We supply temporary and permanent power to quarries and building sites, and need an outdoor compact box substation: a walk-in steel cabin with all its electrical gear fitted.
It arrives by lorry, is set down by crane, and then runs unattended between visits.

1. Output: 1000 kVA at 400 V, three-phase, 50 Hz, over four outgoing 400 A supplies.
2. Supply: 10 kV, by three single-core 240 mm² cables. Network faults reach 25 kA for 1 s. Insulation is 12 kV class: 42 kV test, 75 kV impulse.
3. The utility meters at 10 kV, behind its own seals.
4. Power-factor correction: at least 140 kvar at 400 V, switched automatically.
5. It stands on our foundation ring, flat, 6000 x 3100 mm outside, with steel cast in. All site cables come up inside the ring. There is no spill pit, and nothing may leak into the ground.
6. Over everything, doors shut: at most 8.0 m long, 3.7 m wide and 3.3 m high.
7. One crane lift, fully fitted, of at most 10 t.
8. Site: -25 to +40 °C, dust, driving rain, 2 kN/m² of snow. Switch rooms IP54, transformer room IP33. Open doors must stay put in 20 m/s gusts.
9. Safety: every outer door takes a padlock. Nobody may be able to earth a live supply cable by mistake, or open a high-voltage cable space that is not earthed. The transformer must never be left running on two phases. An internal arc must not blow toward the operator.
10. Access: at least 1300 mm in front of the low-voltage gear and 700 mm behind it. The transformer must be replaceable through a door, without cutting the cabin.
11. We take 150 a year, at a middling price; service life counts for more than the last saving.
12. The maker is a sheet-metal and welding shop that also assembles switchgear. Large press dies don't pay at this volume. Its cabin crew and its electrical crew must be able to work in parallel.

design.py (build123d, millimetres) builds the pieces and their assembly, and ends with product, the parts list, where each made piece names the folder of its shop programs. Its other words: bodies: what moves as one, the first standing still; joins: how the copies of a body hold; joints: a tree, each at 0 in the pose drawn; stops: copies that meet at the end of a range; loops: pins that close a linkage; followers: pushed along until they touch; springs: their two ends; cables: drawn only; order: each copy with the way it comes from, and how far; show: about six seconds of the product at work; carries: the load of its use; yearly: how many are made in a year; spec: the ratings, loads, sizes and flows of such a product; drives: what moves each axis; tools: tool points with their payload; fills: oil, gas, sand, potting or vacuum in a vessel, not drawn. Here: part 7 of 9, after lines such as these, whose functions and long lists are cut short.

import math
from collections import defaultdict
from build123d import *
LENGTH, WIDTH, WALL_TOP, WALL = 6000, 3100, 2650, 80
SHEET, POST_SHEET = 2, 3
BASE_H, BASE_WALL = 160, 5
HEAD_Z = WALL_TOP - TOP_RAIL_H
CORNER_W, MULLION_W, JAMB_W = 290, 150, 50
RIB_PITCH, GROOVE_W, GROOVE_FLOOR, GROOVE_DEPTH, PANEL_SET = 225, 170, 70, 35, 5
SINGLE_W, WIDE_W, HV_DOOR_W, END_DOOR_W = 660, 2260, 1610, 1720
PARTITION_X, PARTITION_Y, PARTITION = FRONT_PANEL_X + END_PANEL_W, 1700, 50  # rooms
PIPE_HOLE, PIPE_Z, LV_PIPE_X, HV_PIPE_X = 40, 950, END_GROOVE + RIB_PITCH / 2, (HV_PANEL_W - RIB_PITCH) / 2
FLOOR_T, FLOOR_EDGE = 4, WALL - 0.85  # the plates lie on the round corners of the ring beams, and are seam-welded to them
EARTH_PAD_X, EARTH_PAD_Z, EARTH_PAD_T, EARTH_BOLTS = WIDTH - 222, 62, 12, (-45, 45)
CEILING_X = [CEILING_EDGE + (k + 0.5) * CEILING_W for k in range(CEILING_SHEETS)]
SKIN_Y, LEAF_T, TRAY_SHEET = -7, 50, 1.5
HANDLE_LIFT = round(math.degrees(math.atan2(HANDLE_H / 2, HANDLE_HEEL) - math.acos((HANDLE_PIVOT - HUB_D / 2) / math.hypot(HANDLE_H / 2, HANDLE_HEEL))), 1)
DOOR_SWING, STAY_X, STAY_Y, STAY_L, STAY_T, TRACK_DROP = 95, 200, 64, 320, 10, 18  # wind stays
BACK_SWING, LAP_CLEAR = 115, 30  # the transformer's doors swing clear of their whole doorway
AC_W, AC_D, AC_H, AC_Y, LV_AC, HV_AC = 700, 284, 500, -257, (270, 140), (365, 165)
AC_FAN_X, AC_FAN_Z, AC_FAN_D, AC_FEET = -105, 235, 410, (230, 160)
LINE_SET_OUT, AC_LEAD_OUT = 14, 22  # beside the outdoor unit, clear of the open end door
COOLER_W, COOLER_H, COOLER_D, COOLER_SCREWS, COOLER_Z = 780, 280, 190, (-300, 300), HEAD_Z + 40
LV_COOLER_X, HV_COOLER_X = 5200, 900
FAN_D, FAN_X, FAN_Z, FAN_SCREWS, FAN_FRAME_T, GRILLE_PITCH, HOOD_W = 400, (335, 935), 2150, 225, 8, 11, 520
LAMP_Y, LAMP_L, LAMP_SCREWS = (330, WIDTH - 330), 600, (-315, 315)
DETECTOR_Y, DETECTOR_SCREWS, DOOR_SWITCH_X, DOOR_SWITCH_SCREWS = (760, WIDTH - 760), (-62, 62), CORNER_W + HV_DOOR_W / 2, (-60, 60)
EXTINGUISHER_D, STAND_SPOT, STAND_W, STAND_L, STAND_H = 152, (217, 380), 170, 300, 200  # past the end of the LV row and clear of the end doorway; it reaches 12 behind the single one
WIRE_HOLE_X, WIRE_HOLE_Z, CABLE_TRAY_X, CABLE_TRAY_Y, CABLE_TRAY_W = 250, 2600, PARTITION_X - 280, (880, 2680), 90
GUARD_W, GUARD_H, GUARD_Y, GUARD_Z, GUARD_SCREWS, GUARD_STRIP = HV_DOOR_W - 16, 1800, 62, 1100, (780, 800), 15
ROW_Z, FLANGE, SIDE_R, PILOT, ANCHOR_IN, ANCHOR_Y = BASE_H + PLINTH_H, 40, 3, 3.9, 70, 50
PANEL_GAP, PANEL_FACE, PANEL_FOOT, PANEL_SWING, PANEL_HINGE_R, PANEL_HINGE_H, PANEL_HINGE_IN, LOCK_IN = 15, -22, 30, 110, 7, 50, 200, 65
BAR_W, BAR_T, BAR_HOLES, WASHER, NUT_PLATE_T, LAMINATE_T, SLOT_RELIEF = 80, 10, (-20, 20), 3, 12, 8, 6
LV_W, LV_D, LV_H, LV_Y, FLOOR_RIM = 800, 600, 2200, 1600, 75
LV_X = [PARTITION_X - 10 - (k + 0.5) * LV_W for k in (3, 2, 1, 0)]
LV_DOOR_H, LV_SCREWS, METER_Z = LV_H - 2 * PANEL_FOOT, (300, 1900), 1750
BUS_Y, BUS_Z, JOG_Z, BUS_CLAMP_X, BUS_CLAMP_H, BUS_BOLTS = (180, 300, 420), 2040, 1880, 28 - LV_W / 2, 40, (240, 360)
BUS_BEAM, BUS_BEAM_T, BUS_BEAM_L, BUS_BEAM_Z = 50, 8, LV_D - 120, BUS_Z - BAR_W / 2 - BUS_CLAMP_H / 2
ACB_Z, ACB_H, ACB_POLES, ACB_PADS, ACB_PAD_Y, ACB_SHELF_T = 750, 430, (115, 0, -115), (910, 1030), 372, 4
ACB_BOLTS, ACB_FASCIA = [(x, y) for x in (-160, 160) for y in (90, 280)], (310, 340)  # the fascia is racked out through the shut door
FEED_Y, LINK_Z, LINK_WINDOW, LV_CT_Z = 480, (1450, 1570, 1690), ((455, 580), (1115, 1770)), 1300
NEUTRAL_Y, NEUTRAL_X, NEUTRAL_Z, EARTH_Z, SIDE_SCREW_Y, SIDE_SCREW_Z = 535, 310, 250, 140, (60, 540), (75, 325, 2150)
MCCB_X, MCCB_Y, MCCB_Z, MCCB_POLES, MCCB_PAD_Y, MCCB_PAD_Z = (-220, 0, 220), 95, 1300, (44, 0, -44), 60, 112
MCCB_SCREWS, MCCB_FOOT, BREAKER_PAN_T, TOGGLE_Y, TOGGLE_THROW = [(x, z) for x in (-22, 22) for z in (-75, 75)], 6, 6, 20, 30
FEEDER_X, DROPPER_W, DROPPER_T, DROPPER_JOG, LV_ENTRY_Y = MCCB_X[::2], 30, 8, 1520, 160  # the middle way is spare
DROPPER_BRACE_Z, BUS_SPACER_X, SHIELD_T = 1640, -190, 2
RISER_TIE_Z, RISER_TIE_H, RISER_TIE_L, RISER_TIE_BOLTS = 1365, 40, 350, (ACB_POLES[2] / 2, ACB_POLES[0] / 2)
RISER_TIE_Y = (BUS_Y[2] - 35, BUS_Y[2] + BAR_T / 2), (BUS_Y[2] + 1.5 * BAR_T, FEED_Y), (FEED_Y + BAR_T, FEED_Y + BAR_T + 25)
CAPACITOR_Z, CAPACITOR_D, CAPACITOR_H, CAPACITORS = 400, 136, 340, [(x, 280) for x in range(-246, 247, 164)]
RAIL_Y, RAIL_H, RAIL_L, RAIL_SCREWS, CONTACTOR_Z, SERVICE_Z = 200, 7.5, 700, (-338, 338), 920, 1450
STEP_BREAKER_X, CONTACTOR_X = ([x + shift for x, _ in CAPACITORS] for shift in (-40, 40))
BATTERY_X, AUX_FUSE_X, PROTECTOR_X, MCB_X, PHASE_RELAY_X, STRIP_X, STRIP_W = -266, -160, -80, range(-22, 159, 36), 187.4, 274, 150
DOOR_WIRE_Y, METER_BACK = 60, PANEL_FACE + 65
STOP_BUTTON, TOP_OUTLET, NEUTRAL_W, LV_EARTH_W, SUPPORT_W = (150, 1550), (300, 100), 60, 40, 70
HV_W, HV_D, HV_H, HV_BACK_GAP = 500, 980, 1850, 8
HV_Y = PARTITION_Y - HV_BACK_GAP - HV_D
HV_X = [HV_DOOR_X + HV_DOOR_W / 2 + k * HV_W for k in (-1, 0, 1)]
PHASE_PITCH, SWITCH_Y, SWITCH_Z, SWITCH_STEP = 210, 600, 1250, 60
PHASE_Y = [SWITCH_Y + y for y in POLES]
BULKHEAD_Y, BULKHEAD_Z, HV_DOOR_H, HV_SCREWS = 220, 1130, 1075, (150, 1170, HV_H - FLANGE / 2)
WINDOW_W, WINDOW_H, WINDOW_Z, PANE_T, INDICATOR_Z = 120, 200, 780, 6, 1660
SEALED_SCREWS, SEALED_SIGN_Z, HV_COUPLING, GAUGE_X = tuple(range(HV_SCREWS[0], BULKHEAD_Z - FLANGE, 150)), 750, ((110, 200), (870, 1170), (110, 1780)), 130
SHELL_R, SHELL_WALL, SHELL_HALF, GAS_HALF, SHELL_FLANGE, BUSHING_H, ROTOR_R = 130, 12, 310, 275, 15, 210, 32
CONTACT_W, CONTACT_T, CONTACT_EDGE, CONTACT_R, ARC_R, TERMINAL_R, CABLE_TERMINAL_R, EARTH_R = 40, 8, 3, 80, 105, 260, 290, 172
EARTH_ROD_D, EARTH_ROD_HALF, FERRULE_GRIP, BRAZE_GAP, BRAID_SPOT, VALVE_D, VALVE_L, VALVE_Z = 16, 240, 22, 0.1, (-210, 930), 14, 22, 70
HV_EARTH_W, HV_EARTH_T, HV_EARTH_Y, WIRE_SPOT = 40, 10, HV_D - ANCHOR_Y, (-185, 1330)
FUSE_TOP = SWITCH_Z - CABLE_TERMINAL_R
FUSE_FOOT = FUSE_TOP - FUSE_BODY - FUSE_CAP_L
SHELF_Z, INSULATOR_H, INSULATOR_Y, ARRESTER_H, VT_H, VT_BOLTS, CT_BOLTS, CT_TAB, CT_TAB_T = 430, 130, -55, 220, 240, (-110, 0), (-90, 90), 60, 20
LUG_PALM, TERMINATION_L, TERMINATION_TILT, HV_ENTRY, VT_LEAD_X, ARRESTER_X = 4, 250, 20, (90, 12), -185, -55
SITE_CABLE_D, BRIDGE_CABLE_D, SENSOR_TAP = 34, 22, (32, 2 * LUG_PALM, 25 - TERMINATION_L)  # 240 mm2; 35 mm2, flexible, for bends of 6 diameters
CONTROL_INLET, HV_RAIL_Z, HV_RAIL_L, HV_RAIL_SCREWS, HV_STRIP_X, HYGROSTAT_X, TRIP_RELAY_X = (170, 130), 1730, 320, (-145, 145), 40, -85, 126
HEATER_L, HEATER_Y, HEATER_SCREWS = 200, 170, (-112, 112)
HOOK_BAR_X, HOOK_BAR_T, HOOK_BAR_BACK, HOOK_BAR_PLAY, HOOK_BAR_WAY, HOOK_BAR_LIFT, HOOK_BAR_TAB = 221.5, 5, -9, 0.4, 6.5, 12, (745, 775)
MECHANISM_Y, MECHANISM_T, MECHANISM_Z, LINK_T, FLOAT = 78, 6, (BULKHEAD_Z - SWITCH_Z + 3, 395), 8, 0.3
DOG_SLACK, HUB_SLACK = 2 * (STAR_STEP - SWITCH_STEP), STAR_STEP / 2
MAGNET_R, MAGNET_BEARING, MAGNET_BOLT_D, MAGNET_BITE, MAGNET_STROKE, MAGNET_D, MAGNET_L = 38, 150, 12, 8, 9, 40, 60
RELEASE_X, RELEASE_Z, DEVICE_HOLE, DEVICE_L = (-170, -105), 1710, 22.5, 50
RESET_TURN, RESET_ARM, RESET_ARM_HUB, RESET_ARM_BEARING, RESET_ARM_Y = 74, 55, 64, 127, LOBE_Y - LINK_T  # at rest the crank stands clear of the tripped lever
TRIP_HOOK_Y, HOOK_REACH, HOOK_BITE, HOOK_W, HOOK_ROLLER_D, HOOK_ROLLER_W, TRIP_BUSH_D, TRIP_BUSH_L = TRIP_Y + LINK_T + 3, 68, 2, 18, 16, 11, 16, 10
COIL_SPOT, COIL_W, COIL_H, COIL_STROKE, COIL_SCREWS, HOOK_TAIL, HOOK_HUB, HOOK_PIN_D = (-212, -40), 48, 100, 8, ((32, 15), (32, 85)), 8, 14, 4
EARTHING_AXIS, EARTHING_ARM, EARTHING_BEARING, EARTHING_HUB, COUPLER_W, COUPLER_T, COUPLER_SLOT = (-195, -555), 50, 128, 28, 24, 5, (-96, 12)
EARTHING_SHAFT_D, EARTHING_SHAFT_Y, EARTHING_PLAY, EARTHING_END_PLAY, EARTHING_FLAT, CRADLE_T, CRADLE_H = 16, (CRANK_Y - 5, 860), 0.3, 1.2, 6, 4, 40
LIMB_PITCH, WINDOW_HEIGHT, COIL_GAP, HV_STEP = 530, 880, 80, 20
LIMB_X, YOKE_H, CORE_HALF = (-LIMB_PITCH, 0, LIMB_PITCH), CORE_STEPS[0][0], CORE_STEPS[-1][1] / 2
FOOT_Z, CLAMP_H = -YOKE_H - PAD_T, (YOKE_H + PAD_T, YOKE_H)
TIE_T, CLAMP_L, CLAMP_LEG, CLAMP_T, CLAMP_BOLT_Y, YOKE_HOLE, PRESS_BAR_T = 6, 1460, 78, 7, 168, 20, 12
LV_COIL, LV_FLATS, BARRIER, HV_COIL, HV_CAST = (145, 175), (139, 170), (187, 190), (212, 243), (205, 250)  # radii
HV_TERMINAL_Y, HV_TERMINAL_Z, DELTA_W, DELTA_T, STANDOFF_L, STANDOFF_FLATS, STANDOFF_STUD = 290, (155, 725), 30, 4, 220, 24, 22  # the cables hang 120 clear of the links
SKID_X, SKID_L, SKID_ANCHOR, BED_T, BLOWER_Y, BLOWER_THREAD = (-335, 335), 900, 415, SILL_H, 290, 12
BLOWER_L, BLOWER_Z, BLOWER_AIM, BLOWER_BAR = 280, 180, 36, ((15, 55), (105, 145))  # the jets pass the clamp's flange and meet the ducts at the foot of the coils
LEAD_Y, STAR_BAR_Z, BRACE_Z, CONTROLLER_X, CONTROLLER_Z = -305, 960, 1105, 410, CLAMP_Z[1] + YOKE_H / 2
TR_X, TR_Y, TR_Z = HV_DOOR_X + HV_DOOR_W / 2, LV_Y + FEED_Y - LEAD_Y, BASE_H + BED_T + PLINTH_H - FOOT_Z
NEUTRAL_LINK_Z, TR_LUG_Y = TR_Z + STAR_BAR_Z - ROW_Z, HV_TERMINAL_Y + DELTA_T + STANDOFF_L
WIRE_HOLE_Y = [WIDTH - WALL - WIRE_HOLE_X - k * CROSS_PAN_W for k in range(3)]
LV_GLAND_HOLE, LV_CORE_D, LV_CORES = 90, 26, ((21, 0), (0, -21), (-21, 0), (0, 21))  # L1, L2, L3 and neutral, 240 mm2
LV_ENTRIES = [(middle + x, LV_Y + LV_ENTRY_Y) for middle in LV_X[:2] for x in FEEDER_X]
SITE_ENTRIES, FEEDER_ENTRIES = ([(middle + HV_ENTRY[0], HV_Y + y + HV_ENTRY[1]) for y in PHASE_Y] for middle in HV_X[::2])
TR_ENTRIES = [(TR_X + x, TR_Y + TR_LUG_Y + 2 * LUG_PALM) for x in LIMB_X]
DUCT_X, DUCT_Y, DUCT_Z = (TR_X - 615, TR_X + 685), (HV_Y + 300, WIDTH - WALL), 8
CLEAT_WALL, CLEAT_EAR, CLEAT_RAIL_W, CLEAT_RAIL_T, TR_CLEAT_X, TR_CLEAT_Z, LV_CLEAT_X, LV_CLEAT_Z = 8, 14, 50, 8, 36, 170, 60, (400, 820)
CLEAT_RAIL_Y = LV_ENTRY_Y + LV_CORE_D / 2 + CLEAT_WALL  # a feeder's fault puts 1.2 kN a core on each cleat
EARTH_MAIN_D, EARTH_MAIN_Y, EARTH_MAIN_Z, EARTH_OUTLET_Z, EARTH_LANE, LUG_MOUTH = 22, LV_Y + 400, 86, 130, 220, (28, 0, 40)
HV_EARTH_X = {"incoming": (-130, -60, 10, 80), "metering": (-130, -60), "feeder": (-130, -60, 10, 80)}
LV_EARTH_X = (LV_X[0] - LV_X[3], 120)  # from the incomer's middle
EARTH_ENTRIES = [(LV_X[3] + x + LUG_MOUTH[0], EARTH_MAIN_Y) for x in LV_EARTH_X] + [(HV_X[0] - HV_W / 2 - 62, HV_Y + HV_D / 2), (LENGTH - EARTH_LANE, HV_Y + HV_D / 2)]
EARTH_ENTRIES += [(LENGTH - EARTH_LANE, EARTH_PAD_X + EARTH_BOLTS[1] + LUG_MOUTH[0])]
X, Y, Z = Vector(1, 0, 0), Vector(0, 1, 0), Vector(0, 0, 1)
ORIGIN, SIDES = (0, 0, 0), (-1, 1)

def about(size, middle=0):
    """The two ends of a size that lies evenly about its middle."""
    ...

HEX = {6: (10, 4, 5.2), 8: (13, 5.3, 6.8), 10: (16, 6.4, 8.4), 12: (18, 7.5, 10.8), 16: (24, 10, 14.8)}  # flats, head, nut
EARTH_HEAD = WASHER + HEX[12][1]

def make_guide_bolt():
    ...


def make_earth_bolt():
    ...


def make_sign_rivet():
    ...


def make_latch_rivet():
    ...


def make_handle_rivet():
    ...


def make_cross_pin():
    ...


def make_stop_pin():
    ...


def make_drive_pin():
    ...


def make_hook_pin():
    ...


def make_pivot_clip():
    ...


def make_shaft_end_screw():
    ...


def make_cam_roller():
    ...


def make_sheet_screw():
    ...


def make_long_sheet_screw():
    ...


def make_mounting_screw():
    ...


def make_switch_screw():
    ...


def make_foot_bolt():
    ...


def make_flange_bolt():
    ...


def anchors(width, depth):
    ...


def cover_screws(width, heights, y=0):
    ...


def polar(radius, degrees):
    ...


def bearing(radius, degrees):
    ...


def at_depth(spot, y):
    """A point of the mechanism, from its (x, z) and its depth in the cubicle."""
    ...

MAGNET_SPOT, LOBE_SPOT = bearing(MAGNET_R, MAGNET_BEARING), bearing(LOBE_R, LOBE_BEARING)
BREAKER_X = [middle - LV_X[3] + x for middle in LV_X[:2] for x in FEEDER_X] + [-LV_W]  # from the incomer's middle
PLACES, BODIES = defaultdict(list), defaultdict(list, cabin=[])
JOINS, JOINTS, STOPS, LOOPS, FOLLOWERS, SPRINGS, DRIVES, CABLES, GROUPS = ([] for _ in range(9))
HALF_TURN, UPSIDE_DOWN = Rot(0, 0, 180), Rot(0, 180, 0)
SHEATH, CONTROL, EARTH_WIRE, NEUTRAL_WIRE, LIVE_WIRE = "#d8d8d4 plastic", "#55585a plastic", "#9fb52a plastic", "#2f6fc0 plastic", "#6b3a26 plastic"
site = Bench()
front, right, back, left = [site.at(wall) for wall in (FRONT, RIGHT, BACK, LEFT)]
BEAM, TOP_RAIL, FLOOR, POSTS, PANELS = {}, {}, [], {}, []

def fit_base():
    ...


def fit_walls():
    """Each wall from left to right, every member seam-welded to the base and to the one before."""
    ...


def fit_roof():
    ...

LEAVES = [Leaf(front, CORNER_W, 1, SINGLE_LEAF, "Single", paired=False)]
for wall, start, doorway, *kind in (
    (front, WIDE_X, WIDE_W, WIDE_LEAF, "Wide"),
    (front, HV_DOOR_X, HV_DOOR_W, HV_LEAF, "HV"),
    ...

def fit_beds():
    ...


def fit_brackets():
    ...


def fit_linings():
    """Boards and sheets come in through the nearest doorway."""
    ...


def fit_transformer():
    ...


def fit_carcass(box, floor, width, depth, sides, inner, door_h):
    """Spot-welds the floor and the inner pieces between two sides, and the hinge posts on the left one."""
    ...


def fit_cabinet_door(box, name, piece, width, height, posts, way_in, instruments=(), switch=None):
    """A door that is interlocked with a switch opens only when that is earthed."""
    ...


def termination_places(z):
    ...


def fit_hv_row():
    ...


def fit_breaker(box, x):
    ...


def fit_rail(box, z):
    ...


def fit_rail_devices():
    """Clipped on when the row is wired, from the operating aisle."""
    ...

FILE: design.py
def fit_incomer(box):
    box.put("Main breaker", Pos(0, 0, ACB_Z), -Y * LV_D)
    box.fasten("Fixing bolt", [(x, y, ACB_Z - 4) for x, y in ACB_BOLTS], -Z)
    for kind, z in (("bus", ACB_PADS[1]), ("feed", ACB_PADS[0])):
        box.step([box.note(f"L{phase} {kind} riser", Pos(x, 0, 0)) for phase, x in enumerate(ACB_POLES, 1)], Y * LV_D)
        for pole in ACB_POLES[::-1]:
            box.fasten("Terminal bolt", [(pole + x, ACB_PAD_Y, z + BAR_T) for x in BAR_HOLES], Z, 40, X * (250 - pole), Y * LV_D)
    box.put_all("LV current transformer", [Pos(x, FEED_Y, LV_CT_Z) for x in ACB_POLES], Z * 520, Y * 200)
    box.fasten("Mounting screw", [(x, FEED_Y + BAR_T + 12, LV_CT_Z) for x in ACB_POLES], Y, 150)
    for piece, (y, _), moves in zip(("Front", "Middle", "Rear"), RISER_TIE_Y, ([-Y * LV_D], [Z * 420, Y * LV_D], [Y * LV_D])):
        box.put(piece + " riser tie", Pos(0, y, RISER_TIE_Z), *moves)
    box.fasten("Bus clamp bolt", [(x, RISER_TIE_Y[0][0], RISER_TIE_Z) for x in RISER_TIE_BOLTS], -Y, LV_D)
    fit_rail(box, SERVICE_Z)
    box.fasten("Sheet grommet", [(*TOP_OUTLET, LV_H)], Z)


def fit_lv_row():
    row, breaker_pan = site.aside(Pos(LV_X[3], LV_Y, ROW_Z)), ("Breaker pan", Pos(0, MCCB_Y, MCCB_Z))
    feeder = ("Feeder door", [breaker_pan, *(("Cleat rail", Pos(0, CLEAT_RAIL_Y, z)) for z in LV_CLEAT_Z)], FEEDER_X, [("Panel meter", 0, METER_Z)])
    cabinets = {
        "left feeder": feeder,
        "right feeder": feeder,
        "capacitor": ("Capacitor door", [breaker_pan, ("Rail pan", Pos(0, RAIL_Y, CONTACTOR_Z)), ("Capacitor shelf", Pos(0, 0, CAPACITOR_Z))], [0], [("Power factor controller", 0, METER_Z)]),
        "incomer": ("Incomer door", [("Rail pan", Pos(0, RAIL_Y, SERVICE_Z)), ("Main breaker shelf", Pos(0, 0, ACB_Z))], [], [("Panel meter", 0, METER_Z), ("Stop button", *STOP_BUTTON)]),
    }
    middles, posts = [x - LV_X[3] for x in LV_X], {}
    for middle, (name, (_, inner, breakers, _)) in zip(middles, cabinets.items()):
        box, sides = row.aside(Pos(middle, 0, 0)), ("LV side", "LV inlet side" if name == "incomer" else "LV side")
        top = "Incomer top" if name == "incomer" else "LV top"
        (first, _), _, posts[name] = fit_carcass(box, "LV floor", LV_W, LV_D, sides, [(top, Pos(0, 0, LV_H) * UPSIDE_DOWN), *inner], LV_DOOR_H)
        box.put("Bus beam", Pos(SHEET - LV_W / 2, 0, BUS_BEAM_Z), X * 100, Y * LV_D, weld=first)
        for x in breakers:
            fit_breaker(box, x)
        if breakers:  # bedded on the droppers in epoxy putty
            droppers = [copy for step in box.steps for copy in step["put"] if "dropper" in copy]
            box.put("Dropper brace", Pos(0, 0.5, DROPPER_BRACE_Z), Z * (BUS_Z + 40 - DROPPER_BRACE_Z), -Y * LV_D, glue=droppers)
        if "feeder" in name:
            box.put_all("Trefoil cleat", [Pos(x, LV_ENTRY_Y, z) for x in FEEDER_X for z in LV_CLEAT_Z], -Y * 300)
            box.fasten("Terminal bolt", [(x + LV_CLEAT_X, CLEAT_RAIL_Y - CLEAT_EAR, z) for x in FEEDER_X for z in LV_CLEAT_Z], -Y, 300)
        if name == "capacitor":
            box.put_all("Capacitor", [Pos(x, y, CAPACITOR_Z) for x, y in CAPACITORS], Z * 30, -Y * LV_D)
            box.fasten("Joint nut", [(x, y, CAPACITOR_Z - POST_SHEET) for x, y in CAPACITORS], -Z)
            fit_rail(box, CONTACTOR_Z)
        if name == "incomer":
            fit_incomer(box)
        row.fit(name + " cabinet", box, X * 50)
    webs = [middle + LV_W / 2 - SHEET for middle in middles[:3]]
    row.put_all("Neutral support", [Pos(x, SIDE_SCREW_Y[1], 0) for x in webs], -X * 100, Y * 200)
    row.fasten("Long sheet screw", [(x - LAMINATE_T, SIDE_SCREW_Y[1], z) for x in webs for z in SIDE_SCREW_Z[:2]], -X, 100, Y * 200)
    coupling = [(SIDE_SCREW_Y[0], SIDE_SCREW_Z[0]), *((y, SIDE_SCREW_Z[2]) for y in SIDE_SCREW_Y)]  # with those, the cabinets are joined at all four corners
    row.fasten("Sheet screw", [(x, y, z) for x in webs for y, z in coupling], -X, 100, Y * LV_D)
    row.step([row.note(piece, Pos(0, NEUTRAL_Y, z)) for piece, z in (("Neutral bar", NEUTRAL_Z), ("Earth bar", EARTH_Z))], -X * 4 * LV_W)
    row.fasten("Terminal bolt", [(x, NEUTRAL_Y, NEUTRAL_Z) for x in BREAKER_X[:-1]], -Y, LV_D)
    row.fasten("Earth terminal", [(x, NEUTRAL_Y, EARTH_Z) for x in LV_EARTH_X], -Y, LV_D)
    row.put("Neutral dropper", Pos(NEUTRAL_X, NEUTRAL_Y - BAR_T, 0), Z * 200, Y * 200)
    row.put("Neutral nut plate", Pos(NEUTRAL_X, NEUTRAL_Y - BAR_T, 0), Z * 180, -X * 90, Y * 200)
    row.fasten("Joint bolt", [(NEUTRAL_X + x, NEUTRAL_Y + BAR_T, z) for x in BAR_HOLES for z in (EARTH_Z, NEUTRAL_Z)], Y, 41)
    clamps, top = [middle + BUS_CLAMP_X for middle in middles], 2 * BUS_Z - BUS_BEAM_Z
    row.put_all("Bus clamp", [Pos(x, LV_D / 2, BUS_BEAM_Z) for x in clamps], X * 40, Y * LV_D)
    row.put("Bus spacer", Pos(BUS_SPACER_X, 0, BUS_Z), Y * LV_D, glue=[f"L{phase} busbar-1" for phase in (1, 2, 3)])
    row.step([row.note(f"L{phase} busbar", Pos(0, y - BAR_T / 2, BUS_Z)) for phase, y in enumerate(BUS_Y, 1)], -X * 4 * LV_W)
    row.put_all("Bus clamp", [Pos(x, LV_D / 2, top) * UPSIDE_DOWN for x in clamps], Z * 25, X * 40, Y * LV_D)
    row.fasten("Bus clamp bolt", [(x, y, top) for x in clamps for y in BUS_BOLTS], Z, 135)
    row.fasten("Terminal bolt", [(x + pole, y - BAR_T / 2 - DROPPER_T, BUS_Z) for x in BREAKER_X for pole, y in zip(MCCB_POLES, BUS_Y)], -Y, 30, Z * 80, Y * LV_D)
    row.bolt_laps([(x, y - BAR_T / 2, BUS_Z) for x, y in zip(ACB_POLES, BUS_Y)], (Z * 80, Y * LV_D), (Z * 80, Y * LV_D))
    for middle, (name, (door, _, _, instruments)) in zip(middles, cabinets.items()):
        fit_cabinet_door(row.at(Pos(middle, 0, 0)), name + " door", door, LV_W, LV_DOOR_H, posts[name], [Z * 700, Y * LV_D], instruments)
    end = middles[0] - LV_W / 2
    row.put("LV end cover", Pos(end, 0, 0), -X * 30)
    row.fasten("Sheet screw", [(end - TRAY_SHEET, y, z) for y in SIDE_SCREW_Y for z in SIDE_SCREW_Z[::2]], -X)
    site.fit("LV row", row, -X * (PARTITION_X + 200))

    for middle in LV_X:  # anchored, linked and closed from the rear aisle
        box, aisle = site.at(Pos(middle, LV_Y, ROW_Z)), (X * (420 - middle), -Y * 1300, -X * 1000)
        for x, y in anchors(LV_W, LV_D)[: 4 if middle == LV_X[3] else 2]:  # a pair at each end and at each joint
            box.fasten("Earthing bolt", [(x, y, SHEET)], Z, 80, Y * (LV_D + 300 - y), -X * x + aisle[0], *aisle[1:])
        if middle == LV_X[3]:
            laps = [(NEUTRAL_X, NEUTRAL_Y - BAR_T, NEUTRAL_LINK_Z)] + [(x, FEED_Y, z) for x, z in zip(ACB_POLES, LINK_Z)]
            for x, y, z in laps:
                out = (Y * 400, -X * x + aisle[0], *aisle[1:])
                box.bolt_laps([(x, y, z)], (Z * (JOG_Z - z), *out), out)
    for middle in LV_X[::-1]:
        box = site.at(Pos(middle, LV_Y, ROW_Z))
        box.put("LV rear cover", Pos(0, LV_D, 0), Y * 60, -X * (middle + LV_W))
        box.fasten("Sheet screw", cover_screws(LV_W, LV_SCREWS, LV_D + TRAY_SHEET), Y, 60, -X * (middle + LV_W))


def fit_fan(bench, name, case, rotor, at, watts, rpm):
    bench.joint(name, "hinge", at, Y)
    torque = round(watts / (rpm * math.pi / 30), 2)
    DRIVES.append({"joint": name, "by": [case, rotor], "rated": torque, "peak": 2 * torque, "speed": 6 * rpm, "brake": False})


def fit_ventilation():
    for k, x in enumerate(FAN_X, 1):
        name, fan = f"exhaust fan {k}", right.at(Pos(PARTITION_Y + JAMB_W + x, PANEL_SET + POST_SHEET + FAN_FRAME_T, FAN_Z))
        way_in = (Z * 80, Y * 300, X * 1600)
        pair = fan.step([fan.note("Exhaust fan case"), fan.note("Exhaust fan rotor", Pos(0, 65, 0), name)], Y * 100, *way_in)
        fan.fasten("Mounting screw", [(a * FAN_SCREWS, 2, b * FAN_SCREWS) for a in SIDES for b in SIDES], Y, 100, *way_in)
        fit_fan(fan, name, *pair, Y * 65, 120, 1400)
    switch = back.at(Pos(DOOR_SWITCH_X, STAY_Y, HEAD_Z))
    switch.put("Door switch", Pos(), -Z * 20, -Y * 200)
    switch.fasten("Switch screw", [(x, 0, -3) for x in DOOR_SWITCH_SCREWS], -Z, 30, -Y * 200)
    for s, edge in ((-1, CORNER_W), (1, CORNER_W + HV_DOOR_W)):  # welded on once the transformer is in
        guard.put("Guard cleat", Pos(s * GUARD_SCREWS[0], 0, 0) * Rot(0, 90 - 90 * s, 0), -Y * 120, weld=POSTS[back, edge])
    guard.put("Transformer guard", Pos(), -Y * 200)
    guard.fasten("Mounting screw", [(a * GUARD_SCREWS[0], -TRAY_SHEET, b * GUARD_SCREWS[1]) for a in SIDES for b in SIDES], -Y, 200)


def fit_room_coolers():
    for wall, x, way_in in ((back, LV_COOLER_X, (-Z * 300, -X * 1400, Y * WIDTH)), (right, HV_COOLER_X, (-Z * 300, Y * 300, -X * 1600))):
        wall.put("Room cooler", Pos(x, WALL, COOLER_Z), Y * 20, *way_in)
        wall.fasten("Mounting screw", [(x + a, WALL + 2, COOLER_Z) for a in COOLER_SCREWS], Y, 205, *way_in)


def fit_extinguisher():
    site.put("Extinguisher", Pos(*STAND_SPOT, BASE_H) * Rot(0, 0, 90), Z * (STAND_H + 20), X * 400, -Y * 1000, rests=FLOOR[0])


def fit_condensers():
    for name, wall, (x, z) in (("LV condenser fan", left, LV_AC), ("HV condenser fan", right, HV_AC)):
        unit, hub = wall.at(Pos(x, AC_Y, z)), Vector(AC_FAN_X, -AC_D / 2, AC_FAN_Z)
        unit.put_all("Condenser rail", [Pos(0, s * AC_FEET[1], 0) for s in SIDES], Z * 30)
        parts = [unit.note("Condenser case"), unit.note("Condenser fan", Pos(hub + Y * 65), name), unit.note("Condenser coil"), unit.note("Condenser grille", Pos(hub))]
        unit.step(parts, -Y * 400)
        unit.fasten("Foot bolt", [(a * AC_FEET[0], b * AC_FEET[1], 4) for a in SIDES for b in SIDES], Z, 35)
        fit_fan(unit, name, *parts[:2], hub + Y * 65, 30, 850)
        wall.fasten("Earth bolt", [(EARTH_PAD_X + a, -EARTH_PAD_T, EARTH_PAD_Z) for a in EARTH_BOLTS], -Y)


def lay_line_sets():
    """The taped refrigerant pipes, and the outdoor unit's lead that is taped in with them."""
    for wall, (x, z), hole, indoors in (
        (left, LV_AC, WALL + LV_PIPE_X, (((190, 200, 2100), Z), ((160, LENGTH - LV_COOLER_X - COOLER_W / 2, COOLER_Z - 190), Y))),
        (right, HV_AC, WALL + HV_PIPE_X, (((WALL + HV_PIPE_X, WALL + 50, COOLER_Z - 20 - COOLER_H), Z),)),
    ):
        side = x + AC_W / 2
        behind = [((side - 170, -55, z + 250), (-1, 0, 0.2))] if hole < side else []
        outdoors = [((side + LINE_SET_OUT, AC_Y + 125, z + 40), (0, 0.2, 1)), ((side + LINE_SET_OUT, -58, z + 170), (-0.3 * len(behind), 0.3, 1)), *behind, ((hole, -75, 700), Z), ((hole, -70, 840), Z)]
        inward = [((hole, -10, PIPE_Z), Y), ((hole, WALL + 10, PIPE_Z), Y), ((hole, 200, PIPE_Z + 150), Z), *indoors]
        wall.cable(34, "#cfcbbb plastic", *outdoors, *inward)
        wall.cable(8, "black rubber", ((side + 4, AC_Y - 5, z + 290), (1, 0.5, -0.8)), ((side + AC_LEAD_OUT, AC_Y + 25, z + 245), (0, 0.7, -1)), ((side + AC_LEAD_OUT, -150, z + 195), Y), ((side + LINE_SET_OUT, -55, z + 200), (-0.3, 1, 0.3)), *outdoors[2:], *inward)


def lay_power_cables():
    lean = Vector(math.sin(math.radians(TERMINATION_TILT)), 0, -math.cos(math.radians(TERMINATION_TILT)))
    for x, y in SITE_ENTRIES:
        site.cable(SITE_CABLE_D, "black rubber", (Vector(HV_X[0], y, ROW_Z + FUSE_TOP) + lean * TERMINATION_L, lean), ((x, y, ROW_Z + SHELF_Z + 50), -Z), ((x, y, DUCT_Z), -Z))
    for k, ((x, y), (to_x, to_y)) in enumerate(zip(FEEDER_ENTRIES, TR_ENTRIES)):
        lane, low, lug = x + 30 * (k - 2), DUCT_Z + SHEET + BRIDGE_CABLE_D / 2 + 1, TR_Z + HV_TERMINAL_Z[1] - TERMINATION_L
        under = [((lane, y + 140, low), Y), ((lane, 1550 + 100 * k, low), Y), ((to_x, to_y - 140, low), Y)]
        site.cable(BRIDGE_CABLE_D, "black rubber", (Vector(HV_X[2], y, ROW_Z + FUSE_FOOT) + lean * TERMINATION_L, lean), ((x, y, ROW_Z + 100), -Z), ((x, y, BASE_H - FLOOR_T), -Z), *under, ((to_x, to_y, BASE_H - FLOOR_T), Z), ((to_x, to_y, lug), Z))
    pad_y, pad_z = MCCB_PAD_Y - 14, MCCB_Z - MCCB_PAD_Z - 13
    for x, y in LV_ENTRIES:
        starts = [((x + pole, LV_Y + pad_y, ROW_Z + pad_z), -Z) for pole in MCCB_POLES] + [((x, LV_Y + NEUTRAL_Y - WASHER - HEX[10][1], ROW_Z + NEUTRAL_Z), -Y)]
        for start, core in zip(starts, map(Vector, LV_CORES)):
            cleats = [(core + (x, y, ROW_Z + z), -Z) for z in (LV_CLEAT_Z[1] + CLEAT_RAIL_W, LV_CLEAT_Z[0]) if ROW_Z + z < start[0][2]]
            site.cable(LV_CORE_D, "black rubber", start, *cleats, (core + (x, y, ROW_Z + 60), -Z), (core + (x, y, 20), -Z))
    box, y, (foot, top) = site.at(Pos(LV_X[2], LV_Y, ROW_Z)), RAIL_Y - 30, about(88, CONTACTOR_Z)
    for breaker, x, can in zip(STEP_BREAKER_X, CONTACTOR_X, CAPACITORS):
        for pole, colour in zip(MCCB_POLES, ("yellow plastic", "green plastic", "red plastic")):
            near, far, loop = breaker + pole / 2, x + pole / 2, RAIL_Y - 145
            box.cable(9, colour, ((pole, pad_y, pad_z), -Z), ((near, y, top), -Z))
            box.wire(9, colour, (near, y, foot), (near, y, foot - 45), (near, loop, foot - 45), (far, loop, top + 55), (far, RAIL_Y - 60, top + 55), (far, RAIL_Y - 60, CONTACTOR_Z + 60))
        box.cable(20, "black rubber", ((x, RAIL_Y - 60, CONTACTOR_Z - 60), -Z), ((*can, CAPACITOR_Z + CAPACITOR_H + 32), (0, 1, -1)))


def lay_earth_main():
    """Under the floor it runs through the cross members."""
    for wall, spots in ((left, EARTH_BOLTS[:1]), (right, EARTH_BOLTS)):
        wall.fasten("Earth terminal", [(EARTH_PAD_X + x, WALL + EARTH_PAD_T, EARTH_PAD_Z) for x in spots], Y, 30, -Z * 200)
    skid, lv_left, lv_right, hv_left, *_, hv_right, left_pad, right_pad, frame_pad = ((place * Pos(LUG_MOUTH)).position for place in PLACES["Earth terminal"])
    first, second, third, fourth, fifth = map(Vector, EARTH_ENTRIES)
    low, pad, outlet, bar = (Z * z for z in (EARTH_MAIN_Z, EARTH_PAD_Z, ROW_Z + EARTH_OUTLET_Z, ROW_Z + EARTH_Z))

    def out_of_row(mouth, entry):
        return mouth, outlet + (mouth.X, mouth.Y), outlet + (mouth.X + math.copysign(70, entry.X - mouth.X), mouth.Y - 130), outlet + (mouth.X + math.copysign(70, entry.X - mouth.X), entry.Y), entry + outlet

    for corners in (
        (lv_left, first + bar, first + low, low + (EARTH_LANE, EARTH_MAIN_Y), pad + (EARTH_LANE, left_pad.Y), left_pad),
        (*out_of_row(hv_left, third), third + low, low + (third.X, EARTH_MAIN_Y), second + low, second + bar, lv_right),
        (*out_of_row(hv_right, fourth), fourth + pad, pad + (fourth.X, right_pad.Y), right_pad),
        (skid, skid + Y * 120, skid + (260, 120, 60), fifth + outlet, fifth + pad, frame_pad),
    ):
        site.wire(EARTH_MAIN_D, EARTH_WIRE, *corners)

def wire_hv_row():
    incoming, metering, feeder = (site.at(Pos(x, HV_Y, ROW_Z)) for x in HV_X)
    (hole_x, hole_z), deck, meter = WIRE_SPOT, SWITCH_Z - SHELL_FLANGE, (0, 65 - TRAY_SHEET, INDICATOR_Z)
    rod_x, rod_z = bearing(EARTH_R, -SWITCH_STEP)
    to_meter = [(hole_x, 120, hole_z), (hole_x, 120, INDICATOR_Z), (0, 120, INDICATOR_Z), meter]

    def to_earth(k, height):
        """The last two corners of a lead that drops into a cubicle's k-th earth terminal."""
        mouth = Vector(HV_EARTH_X["feeder"][k], HV_EARTH_Y, SHEET + HV_EARTH_T) + LUG_MOUTH
        return Vector(mouth.X, mouth.Y, height), mouth

    for box, first in ((incoming, 1), (feeder, 0)):
        rod = Vector(rod_x, SWITCH_Y + EARTH_ROD_HALF, SWITCH_Z + rod_z)
        box.wire(16, "copper", rod + Y * 2, (rod.X, BRAID_SPOT[1], rod.Z), (*BRAID_SPOT, rod.Z - 40), (*BRAID_SPOT, 340), *to_earth(first, 200))
        valve = Vector(0, SWITCH_Y - SHELL_HALF - VALVE_L, SWITCH_Z + VALVE_Z)
        box.wire(4, "copper", valve, valve - Y * 24, (hole_x + 8, valve.Y - 24, hole_z), (hole_x + 8, 135, hole_z), (hole_x + 8, 135, INDICATOR_Z), (GAUGE_X, 135, INDICATOR_Z), Vector(meter) + X * GAUGE_X)
        for k, (y, place) in enumerate(zip(PHASE_Y, termination_places(FUSE_TOP))):  # a lead from the voltage sensor of each core
            low, rear, lane = SHELF_Z + 8, HV_D - 85 - 5 * k, -222 - 5 * k
            tap = (place * Pos(SENSOR_TAP)).position
            start = [tap, (200, tap.Y, tap.Z), (200, tap.Y, low), (200, rear, low)] if box is incoming else [(-SENSOR_TAP[0], y + INSULATOR_Y, low), (-90, y + INSULATOR_Y, low), (-90, rear, low)]
            riser = Vector(BRAID_SPOT) + polar(12, 200 + 30 * k)
            box.wire(4, CONTROL, *start, (riser.X, rear, low), riser + Z * (low + 60), riser + Z * (deck + 30), (lane, 880, deck + 10), (lane, 262, deck + 10), (hole_x, 262, hole_z), *to_meter)
        for y in PHASE_Y:  # the three screens of the cables are twisted together
            box.wire(6, EARTH_WIRE, (HV_ENTRY[0] + BRIDGE_CABLE_D / 2, y + HV_ENTRY[1], 300), (150, y + HV_ENTRY[1], 300), (150, 880, 260), *to_earth(first + 2, 200))
    for k, y in enumerate(PHASE_Y):
        standing, middle = y + INSULATOR_Y, sum(VT_BOLTS) / 2
        incoming.wire(10, "#b5432e plastic", (0, y - CONTACT_T / 2 - WASHER - HEX[12][1], FUSE_TOP), (0, standing, FUSE_TOP), (ARRESTER_X, standing, SHELF_Z + ARRESTER_H + HEX[12][1]))
        incoming.wire(6, EARTH_WIRE, (ARRESTER_X, standing, SHELF_Z - SHEET - EARTH_HEAD), (ARRESTER_X, standing, 200), *to_earth(2, 110))
        bar = (VT_LEAD_X, y + CONTACT_T, SWITCH_Z + TERMINAL_R - CONTACT_W / 2)
        screened = Vector(VT_LEAD_X, y, deck + 60), Vector(middle, standing, SHELF_Z + VT_H + 195)  # a screened 12 kV lead, with a termination 195 long at each end
        metering.wire(26, "#b5432e plastic", bar, screened[0])
        metering.cable(BRIDGE_CABLE_D, "black rubber", (screened[0], -Z), ((VT_LEAD_X, y, deck - 10), -Z), (screened[1], -Z))
        metering.wire(26, "#b5432e plastic", screened[1], (middle, standing, SHELF_Z + VT_H))
        metering.wire(5, EARTH_WIRE, (VT_LEAD_X - BRIDGE_CABLE_D / 2, y, deck - 10), (-235, y, deck - 60), (-235, HV_EARTH_Y, deck - 60), (-235, HV_EARTH_Y, 160), *to_earth(0, 110))
        metering.wire(6, EARTH_WIRE, (0, standing, SHELF_Z - SHEET - EARTH_HEAD), (0, standing, 200), *to_earth(1, 110))
        lane, front = 150 + 10 * k, 120 + 10 * k
        metering.wire(8, CONTROL, (125, y, deck + 30), (lane + 30, y, deck + 30), (lane + 30, 262, deck + 30), (hole_x, 262, deck + 30), (hole_x, 262, hole_z), *to_meter)
        secondary = [(middle + 90, standing, SHELF_Z + 30), (lane + 30, standing, SHELF_Z + 30), (lane + 30, front, SHELF_Z + 30), (*CONTROL_INLET, 1040)]
        metering.wire(8, CONTROL, *secondary, (*CONTROL_INLET, 1500), (0, 120, 1580), *to_meter[2:])
    braid = at_depth(EARTHING_AXIS, EARTHING_SHAFT_Y[1] + 2 + HEX[6][1]) + Z * SWITCH_Z
    feeder.cable(8, "copper", (braid, Y, "fuse earthing switch"), (braid + (40, 70, -120), -Z), (to_earth(1, 0)[1], -Z))
    y, lane, low = BULKHEAD_Y - 28, HV_W / 2 - 20, SHEET + 6
    coil = at_depth(COIL_SPOT, TRIP_HOOK_Y + LINK_T / 2) + Z * (SWITCH_Z + COIL_H)
    over = SWITCH_Z + MECHANISM_Z[1] + 15
    foot, top = about(88, HV_RAIL_Z)  # five cores to the trip relay: its coil, a feed for each pole, and the way back to the main breaker's shunt trip
    feeder.wire(9, CONTROL, (HV_STRIP_X, y, HV_RAIL_Z - 29), (HV_STRIP_X, y, foot - 80), (TRIP_RELAY_X, y, foot - 80), (TRIP_RELAY_X, y, foot))
    feeder.wire(7, CONTROL, (TRIP_RELAY_X, y, top), (TRIP_RELAY_X, y, top + 60), (TRIP_RELAY_X, coil.Y, top + 60), (coil.X, coil.Y, top + 60), coil)
    magnet, across = at_depth(MAGNET_SPOT, MECHANISM_Y + MECHANISM_T + MAGNET_L) + (13, 0, SWITCH_Z), (262, hole_z + 15)
    feeder.wire(5, CONTROL, (HV_STRIP_X - 30, y, HV_RAIL_Z - 29), (HV_STRIP_X - 30, y, INDICATOR_Z), *to_meter[2:])  # 24 V for both indicators
    supply = [(HV_STRIP_X - 45, y, HV_RAIL_Z - 29), (HV_STRIP_X - 45, y, over - 15), (hole_x, y, over - 15), (hole_x, y, hole_z), (hole_x, 245, hole_z), (hole_x - 20, *across)]
    incoming.wire(5, CONTROL, *(Vector(corner) + X * 2 * HV_W for corner in supply), (hole_x + 20, *across), (hole_x, 245, hole_z), *to_meter)
    button = Vector(RELEASE_X[1], DEVICE_L - TRAY_SHEET, RELEASE_Z)
    incoming.wire(5, CONTROL, meter, (0, 100, INDICATOR_Z), (button.X, 100, RELEASE_Z - 5), button - Z * 5)
    incoming.wire(5, CONTROL, meter, (0, 90, INDICATOR_Z), (RELEASE_X[0], 90, RELEASE_Z), (RELEASE_X[0], DEVICE_L - TRAY_SHEET, RELEASE_Z))  # from the supply socket
    incoming.wire(5, CONTROL, button + Z * 5, (button.X, 180, RELEASE_Z + 5), (70, 180, RELEASE_Z + 5), (70, 180, magnet.Z), (magnet.X, 180, magnet.Z), magnet)
    feeder.wire(7, SHEATH, (HV_STRIP_X - 60, y, HV_RAIL_Z + 29), (HV_STRIP_X - 60, y, HV_RAIL_Z + 75), (HYGROSTAT_X, y, HV_RAIL_Z + 75), (HYGROSTAT_X, y, HV_RAIL_Z + 34))
    down = [(HYGROSTAT_X, y, HV_RAIL_Z - 34), (HYGROSTAT_X, y, over + 15), (*CONTROL_INLET, over + 15), (*CONTROL_INLET, 1040), (lane, CONTROL_INLET[1], 950)]
    feeder.wire(7, SHEATH, *down, (lane, CONTROL_INLET[1], 80), (lane, HEATER_Y + 25, low + 4), (HEATER_L / 2, HEATER_Y + 25, low + 4))
    notch = HV_EARTH_Y - HV_EARTH_W / 2 - 4
    feeder.wire(6, SHEATH, (-HEATER_L / 2, HEATER_Y + 25, low), (-150, HEATER_Y + 25, low - 2), (-150, notch, low - 2), (150 - 2 * HV_W, notch, low - 2), (150 - 2 * HV_W, HEATER_Y + 25, low - 2), (HEATER_L / 2 - 2 * HV_W, HEATER_Y + 25, low))


def wire_lv_row():
    boxes = [site.at(Pos(x, LV_Y, ROW_Z)) for x in LV_X]
    incomer, y, (foot, top), (strip_foot, strip_top) = boxes[3], RAIL_Y - 28, about(88, SERVICE_Z), about(58, SERVICE_Z)
    phases = [PROTECTOR_X + x for x in (-24, -6, 12)]
    for k, (x, pole) in enumerate(zip(range(AUX_FUSE_X - 27, AUX_FUSE_X + 28, 27), ACB_POLES)):  # short-circuit-proof taps ahead of the main breaker, and the current transformers
        lane, high = 200 + 12 * k, top + 50 + 12 * k
        incomer.wire(6, LIVE_WIRE, (pole, FEED_Y, 1100 + 15 * k), (pole, 458, 1100 + 15 * k), (lane, 458, 1100 + 15 * k), (lane, 380, 1250), (lane, 380, high), (x, y, high), (x, y, top))
        incomer.wire(5, LIVE_WIRE, (x, y, foot), (x, y, foot - 30), (x, RAIL_Y + 25, foot - 30), (phases[k], RAIL_Y + 25, top + 35), (phases[k], y, top + 35), (phases[k], y, top))
        incomer.wire(7, CONTROL, (pole + 30, FEED_Y - 22, LV_CT_Z - 10), (pole + 57, 458, LV_CT_Z + 30), (pole + 57, 300, LV_CT_Z + 30), (STRIP_X - 12 * k, y, LV_CT_Z + 30), (STRIP_X - 12 * k, y, strip_foot))
    incomer.wire(6, NEUTRAL_WIRE, (NEUTRAL_X, NEUTRAL_Y - BAR_T, 1100), (NEUTRAL_X, 380, 1100), (NEUTRAL_X, 380, top + 90), (PROTECTOR_X + 30, y, top + 90), (PROTECTOR_X + 30, y, top))
    incomer.wire(8, EARTH_WIRE, (PROTECTOR_X, y, foot), (PROTECTOR_X, y, 1330), (-300, 380, 1330), (-300, 380, EARTH_Z), (-300, NEUTRAL_Y, EARTH_Z))
    incomer.wire(8, EARTH_WIRE, (STRIP_X + 69, y, strip_foot), (STRIP_X + 69, y, 1330), (350, 380, 1330), (350, 380, 220), (230, 440, EARTH_Z), (230, NEUTRAL_Y, EARTH_Z))
    for k, x in enumerate(MCB_X):
        for side, colour in ((-9, LIVE_WIRE), (9, NEUTRAL_WIRE)):
            start, way = PROTECTOR_X + 30 if side > 0 else phases[k % 3], STRIP_X - 69 + 12 * k + 6 * (side > 0)
            incomer.wire(4, colour, (start, y - 12, top), (start, y - 12, top + 30 + side), (x + side, y, top + 30 + side), (x + side, y, top))
            incomer.wire(4, colour, (x + side, y, foot), (x + side, y, foot - 30 - 5 * k), (way, y - 8, foot - 30 - 5 * k), (way, y - 8, strip_foot))
    for k, (colour, way) in enumerate(((SHEATH, STRIP_X - 6), (CONTROL, STRIP_X + 15))):  # 230 V to the battery unit, and 24 V from it
        x, low = BATTERY_X + 30 * SIDES[k], foot - 70 - 10 * k
        incomer.wire(7, colour, (way, y, strip_foot), (way, y, low), (x, y, low), (x, y, SERVICE_Z - 62))
    for k, start in enumerate(phases):  # the phase relay reads all three phases
        x, over = PHASE_RELAY_X + 6 * (1 - k), top + 58 - 5 * k
        incomer.wire(4, LIVE_WIRE, (start, y - 20, top), (start, y - 20, over), (x, y - 20, over), (x, y - 20, top))
    incomer.wire(7, CONTROL, (PHASE_RELAY_X, y + 12, foot), (PHASE_RELAY_X, y + 12, foot - 35), (STRIP_X - 40, y + 12, foot - 35), (STRIP_X - 40, y + 12, strip_foot))  # its 24 V and its contact
    incomer.wire(10, CONTROL, (STRIP_X + 30, y, strip_foot), (STRIP_X + 30, y, 1320), (100, 80, 1280), (100, 80, ACB_Z + ACB_H))  # shunt trip and state contacts
    side, hinge = 60 - LV_W / 2, [(60 - LV_W / 2, 150, METER_Z - 250), (130 - LV_W / 2, 5, METER_Z - 150)]
    doors = ("left feeder door", "right feeder door", "capacitor door", "incomer door")
    for k, (box, door) in enumerate(zip(boxes, doors)):
        shift, low = LV_X[3] - LV_X[k], NEUTRAL_Z + 10 * k
        leave = [(shift + STRIP_X + 40, y, strip_foot), (shift + STRIP_X + 40, 120, 1370), (shift + side, 120, 1370)]
        between = [(shift + side, 380, 1200), (shift + side, 380, low), (side, 380, low), (side, 80, low), (side, 70, 1440)] if shift else []
        box.wire(10, CONTROL, *leave, *between, *hinge, (0, DOOR_WIRE_Y, METER_Z - 150), (0, DOOR_WIRE_Y, METER_Z), (0, METER_BACK, METER_Z), door=door)
        x, rear = anchors(LV_W, LV_D)[1]
        box.wire(14, EARTH_WIRE, (MCCB_X[0] + 40, NEUTRAL_Y + BAR_T, EARTH_Z), (MCCB_X[0] + 40, rear + 20, EARTH_Z), (x, rear, 90), (x, rear, SHEET + EARTH_HEAD))
    x, z = STOP_BUTTON
    incomer.wire(7, CONTROL, (STRIP_X + 50, y, strip_foot), (STRIP_X + 50, 110, 1380), (side, 110, 1380), *hinge, (x, DOOR_WIRE_Y, z + 50), (x, DOOR_WIRE_Y, z), (x, PANEL_FACE + 45, z), door="incomer door")
    for x in CONTACTOR_X:  # coil leads from the power factor controller
        to_coil = [(side, 70, 1440), (side, 70, CONTACTOR_Z + 110), (x + 30, RAIL_Y - 30, CONTACTOR_Z + 110), (x + 30, RAIL_Y - 30, CONTACTOR_Z + 60)]
        boxes[2].wire(6, CONTROL, (-30, METER_BACK, METER_Z), (-30, DOOR_WIRE_Y, METER_Z), (-30, DOOR_WIRE_Y, METER_Z - 150), *hinge[::-1], *to_coil, door="capacitor door")


def wire_services():
    """From the terminal strip up into the tray, then clipped along the ceiling."""
    strip = Vector(LV_X[3] + STRIP_X, LV_Y + RAIL_Y - 28, ROW_Z + SERVICE_Z + 29)
    outlet = Vector(LV_X[3] + TOP_OUTLET[0], LV_Y + TOP_OUTLET[1], ROW_Z + LV_H)
    high, lying, (rear_hole, middle_hole, front_hole), ways = WALL_TOP - 12, WALL_TOP - 68, WIRE_HOLE_Y, iter(range(7))

    def circuit(end, *corners):
        """Leaves the tray at its front end (0) or its rear end (1), or passes it by (None)."""
        k = next(ways)
        start, rise, x = strip + X * (12 * k - 30), outlet + Vector(polar(10.5 * (k > 0), 60 * k)), CABLE_TRAY_X + 12 + 11 * k
        up = [start, start + Z * 80, (rise.X, rise.Y, start.Z + 250)]
        if end is None:
            return site.wire(10, SHEATH, *up, (rise.X, rise.Y, WIRE_HOLE_Z), *corners)
        along = [(rise.X, rise.Y, high - 10), (x, rise.Y, high - 10), (x, rise.Y + 120 * SIDES[end], lying), (x, CABLE_TRAY_Y[end], lying)]
        site.wire(10, SHEATH, *up, *along, (x, corners[0][1], corners[0][2]), *corners)

    (first, second, third), lamp_z, half, wall, past = CEILING_X, WALL_TOP - 30, LAMP_L / 2, PARTITION_X - 60, PARTITION_X + 90
    for end, (x, y, hole) in enumerate(zip((second, first), LAMP_Y, (front_hole + 10, rear_hole + 10))):
        circuit(end, (x + half, y, lamp_z))
        loop = [(x + half, y + 20, lamp_z), (x + half + 150, y + 20, high), (wall - 80, y + 20, high), (wall, hole, WIRE_HOLE_Z), (past, hole, WIRE_HOLE_Z)]
        site.wire(10, SHEATH, *loop, (past + 100, y, high), (third - half - 80, y, high), (third - half, y, lamp_z))
    circuit(0, (second + 40, DETECTOR_Y[0] - 30, high))
    for y, hole in zip(DETECTOR_Y, (front_hole - 10, middle_hole - 10)):
        loop = [(second + 40, DETECTOR_Y[0] + 30, high), (wall - 80, DETECTOR_Y[0] + 30, high), (wall, hole, WIRE_HOLE_Z), (past, hole, WIRE_HOLE_Z)]
        site.wire(10, SHEATH, *loop, (past + 100, y - 30, high), (third - 40, y - 30, high))
    inlet, terminals = Vector(HV_X[2], HV_Y, ROW_Z + HV_H) + CONTROL_INLET, Vector(HV_X[2] + HV_STRIP_X, HV_Y + BULKHEAD_Y - 28, ROW_Z + HV_RAIL_Z + 29)
    circuit(0, (past, front_hole, WIRE_HOLE_Z - 10), (past + 100, front_hole + 60, high), (inlet.X, front_hole + 60, high), inlet + Z * 300, inlet - Z * 60, terminals + Z * 60, terminals)
    cooler, y = LENGTH - LV_COOLER_X + COOLER_W / 2, WIDTH - WALL - 90
    circuit(1, (cooler + 100, y, high), (cooler + 100, y, COOLER_Z - 120), (cooler, y, COOLER_Z - 120))
    x = LENGTH - WALL - 12
    circuit(0, (past, front_hole, WIRE_HOLE_Z), (past + 100, front_hole + 40, high), (x, front_hole + 40, high), (x, front_hole + 40, COOLER_Z - 20))
    controller = Vector(TR_X + CONTROLLER_X, TR_Y + CLAMP_BOLT_Y, TR_Z + CONTROLLER_Z + 160)
    circuit(None, (wall, middle_hole, WIRE_HOLE_Z), (past, middle_hole, WIRE_HOLE_Z), (past + 100, middle_hole, high), (controller.X, middle_hole, high), (controller.X, controller.Y, high), controller)
    for k, y in enumerate(PARTITION_Y + JAMB_W + x for x in FAN_X):
        start, motor = controller + X * (30 + 25 * k), LENGTH - PANEL_SET - POST_SHEET - FAN_FRAME_T - 190
        site.wire(10, SHEATH, start, (start.X, start.Y, high), (motor, y, high), (motor, y, FAN_Z + 55))
    start, switch = controller - X * 30, Vector(LENGTH - DOOR_SWITCH_X, WIDTH - STAY_Y - 15, HEAD_Z - 30)
    site.wire(7, CONTROL, start, (start.X, start.Y, high), (third + half + 60, start.Y + 90, high), (third + half + 60, switch.Y - 90, high), (switch.X, switch.Y - 90, high), switch - Y * 90, switch)


def wire_transformer():
    unit, end, high = site.at(Pos(TR_X, TR_Y, TR_Z)), LIMB_PITCH + HV_CAST[1] + 60, CONTROLLER_Z + 40
    for k, x in enumerate(LIMB_X):  # a Pt100 in the top of each LV coil
        start, y = Vector(CONTROLLER_X - 95, CLAMP_BOLT_Y + 10 * (k - 1), high), sum(LV_COIL) / 2
        unit.wire(5, CONTROL, start, start - X * 50, (start.X - 50, 225, CONTROLLER_Z), (x, 225, CONTROLLER_Z), (x, 225, WINDOW_HEIGHT + 10), (x, y, WINDOW_HEIGHT - 15), (x, y, WINDOW_HEIGHT - COIL_GAP))
    bar_y, motor_z = BLOWER_Y + sum(BLOWER_BAR[0]) / 2, FOOT_Z + sum(BLOWER_BAR[1]) / 2
    down = [(CONTROLLER_X + 95, CLAMP_BOLT_Y, high), (end, CLAMP_BOLT_Y, high), (end, -220, high), (end, -220, motor_z)]
    for s in SIDES:
        unit.wire(8, SHEATH, *down, (end, s * bar_y, motor_z), (CLAMP_L / 2, s * bar_y, motor_z))
    top = WINDOW_HEIGHT + YOKE_H
    unit.wire(6, "copper", (-265, 0, top), (-265, 0, high + 20), (-265, CORE_HALF + 40, high + 20), (-265, CORE_HALF + 40, CONTROLLER_Z))  # the core's one earth


guard = back.at(Pos(CORNER_W + HV_DOOR_W / 2, GUARD_Y, GUARD_Z))
fit_base()
fit_beds()
fit_walls()
fit_roof()
fit_brackets()
for leaf in LEAVES:
    leaf.fit_frame_gear()
fit_linings()
fit_room_coolers()
fit_transformer()
fit_ventilation()
fit_lv_row()
fit_rail_devices()
fit_hv_row()
fit_extinguisher()
for before, leaf in zip([None, *LEAVES], LEAVES):
    leaf.fit(before if leaf.hand < 0 else None)
fit_condensers()
lay_line_sets()
lay_power_cables()
lay_earth_main()
wire_hv_row()
wire_lv_row()
wire_services()
wire_transformer()

OUTER_DOORS, FANS = [leaf.name for leaf in LEAVES], [drive["joint"] for drive in DRIVES if "fan" in drive["joint"]]
INNER_DOORS = [joint["on"] for joint in JOINTS if joint["name"].endswith("door lock") and "incoming" not in joint["name"]]
SHOW = [
    {"move": {**{door + " latch": 150 for door in OUTER_DOORS}, **dict.fromkeys(FANS, 360)}, "seconds": 0.5},
    {"move": {**{door + " handle": HANDLE_LIFT for door in OUTER_DOORS}, **dict.fromkeys(FANS, 720)}, "seconds": 0.5},
    {"move": {**{door + " rod": 95 for door in OUTER_DOORS}, **dict.fromkeys(FANS, 1080)}, "seconds": 0.6},
    {"move": {**{leaf.name: LAP_CLEAR for leaf in LEAVES if not leaf.under}, **dict.fromkeys(FANS, 1440)}, "seconds": 0.4},
    {"move": {**{leaf.name: leaf.swing for leaf in LEAVES}, **dict.fromkeys(FANS, 2160)}, "seconds": 1.3},
    {"move": {"trip plunger": COIL_STROKE}, "seconds": 0.1},
    {"move": {"feeder switch cam": DOG_SLACK / 2, "feeder switch": SWITCH_STEP}, "seconds": 0.2},
    {"move": {f"breaker {k}": TOGGLE_THROW for k in range(1, len(BREAKER_X) + 1)}, "seconds": 0.4},
    {"move": {"incoming switch hub.turn": HUB_SLACK, "incoming switch cam": DOG_SLACK}, "seconds": 0.4},
    {"move": {"trip plunger": 0, "incoming switch hub.turn": HUB_SLACK / 2, "incoming switch cam": DOG_SLACK / 2, "incoming switch": SWITCH_STEP}, "seconds": 0.3},
    {"move": {"feeder switch hub.turn": HUB_SLACK, "feeder switch cam": DOG_SLACK}, "seconds": 0.3},
    {"move": {"feeder switch": 2 * SWITCH_STEP}, "seconds": 0.4},
    {"move": {"feeder switch hub.turn": 0, "feeder cable door hooks": HOOK_BAR_LIFT, **{door + " lock": 90 for door in INNER_DOORS}}, "seconds": 0.3},
    {"move": {"trip reset": -RESET_TURN, **dict.fromkeys(INNER_DOORS, 100)}, "seconds": 1.2},
]


def copies(piece, shape):
    return [place * shape for place in PLACES[piece]]


if __name__ == "__main__":
    assembly = Compound(children=[
        *copies("Guide bolt", make_guide_bolt()),  # Guide bolt
        *copies("Earth bolt", make_earth_bolt()),  # Earth bolt
        *copies("Sign rivet", make_sign_rivet()),  # Sign rivet
        *copies("Latch rivet", make_latch_rivet()),  # Latch rivet
        *copies("Handle rivet", make_handle_rivet()),  # Handle rivet
        *copies("Cross pin", make_cross_pin()),  # Cross pin
        *copies("Stop pin", make_stop_pin()),  # Stop pin
        *copies("Drive pin", make_drive_pin()),  # Drive pin
        *copies("Hook pin", make_hook_pin()),  # Hook pin
        *copies("Pivot clip", make_pivot_clip()),  # Pivot clip
        *copies("Shaft end screw", make_shaft_end_screw()),  # Shaft end screw
        *copies("Cam roller", make_cam_roller()),  # Cam roller
        *copies("Sheet screw", make_sheet_screw()),  # Sheet screw
        *copies("Long sheet screw", make_long_sheet_screw()),  # Long sheet screw
        *copies("Mounting screw", make_mounting_screw()),  # Mounting screw
        *copies("Switch screw", make_switch_screw()),  # Switch screw
        *copies("Foot bolt", make_foot_bolt()),  # Foot bolt
        *copies("Flange bolt", make_flange_bolt()),  # Flange bolt
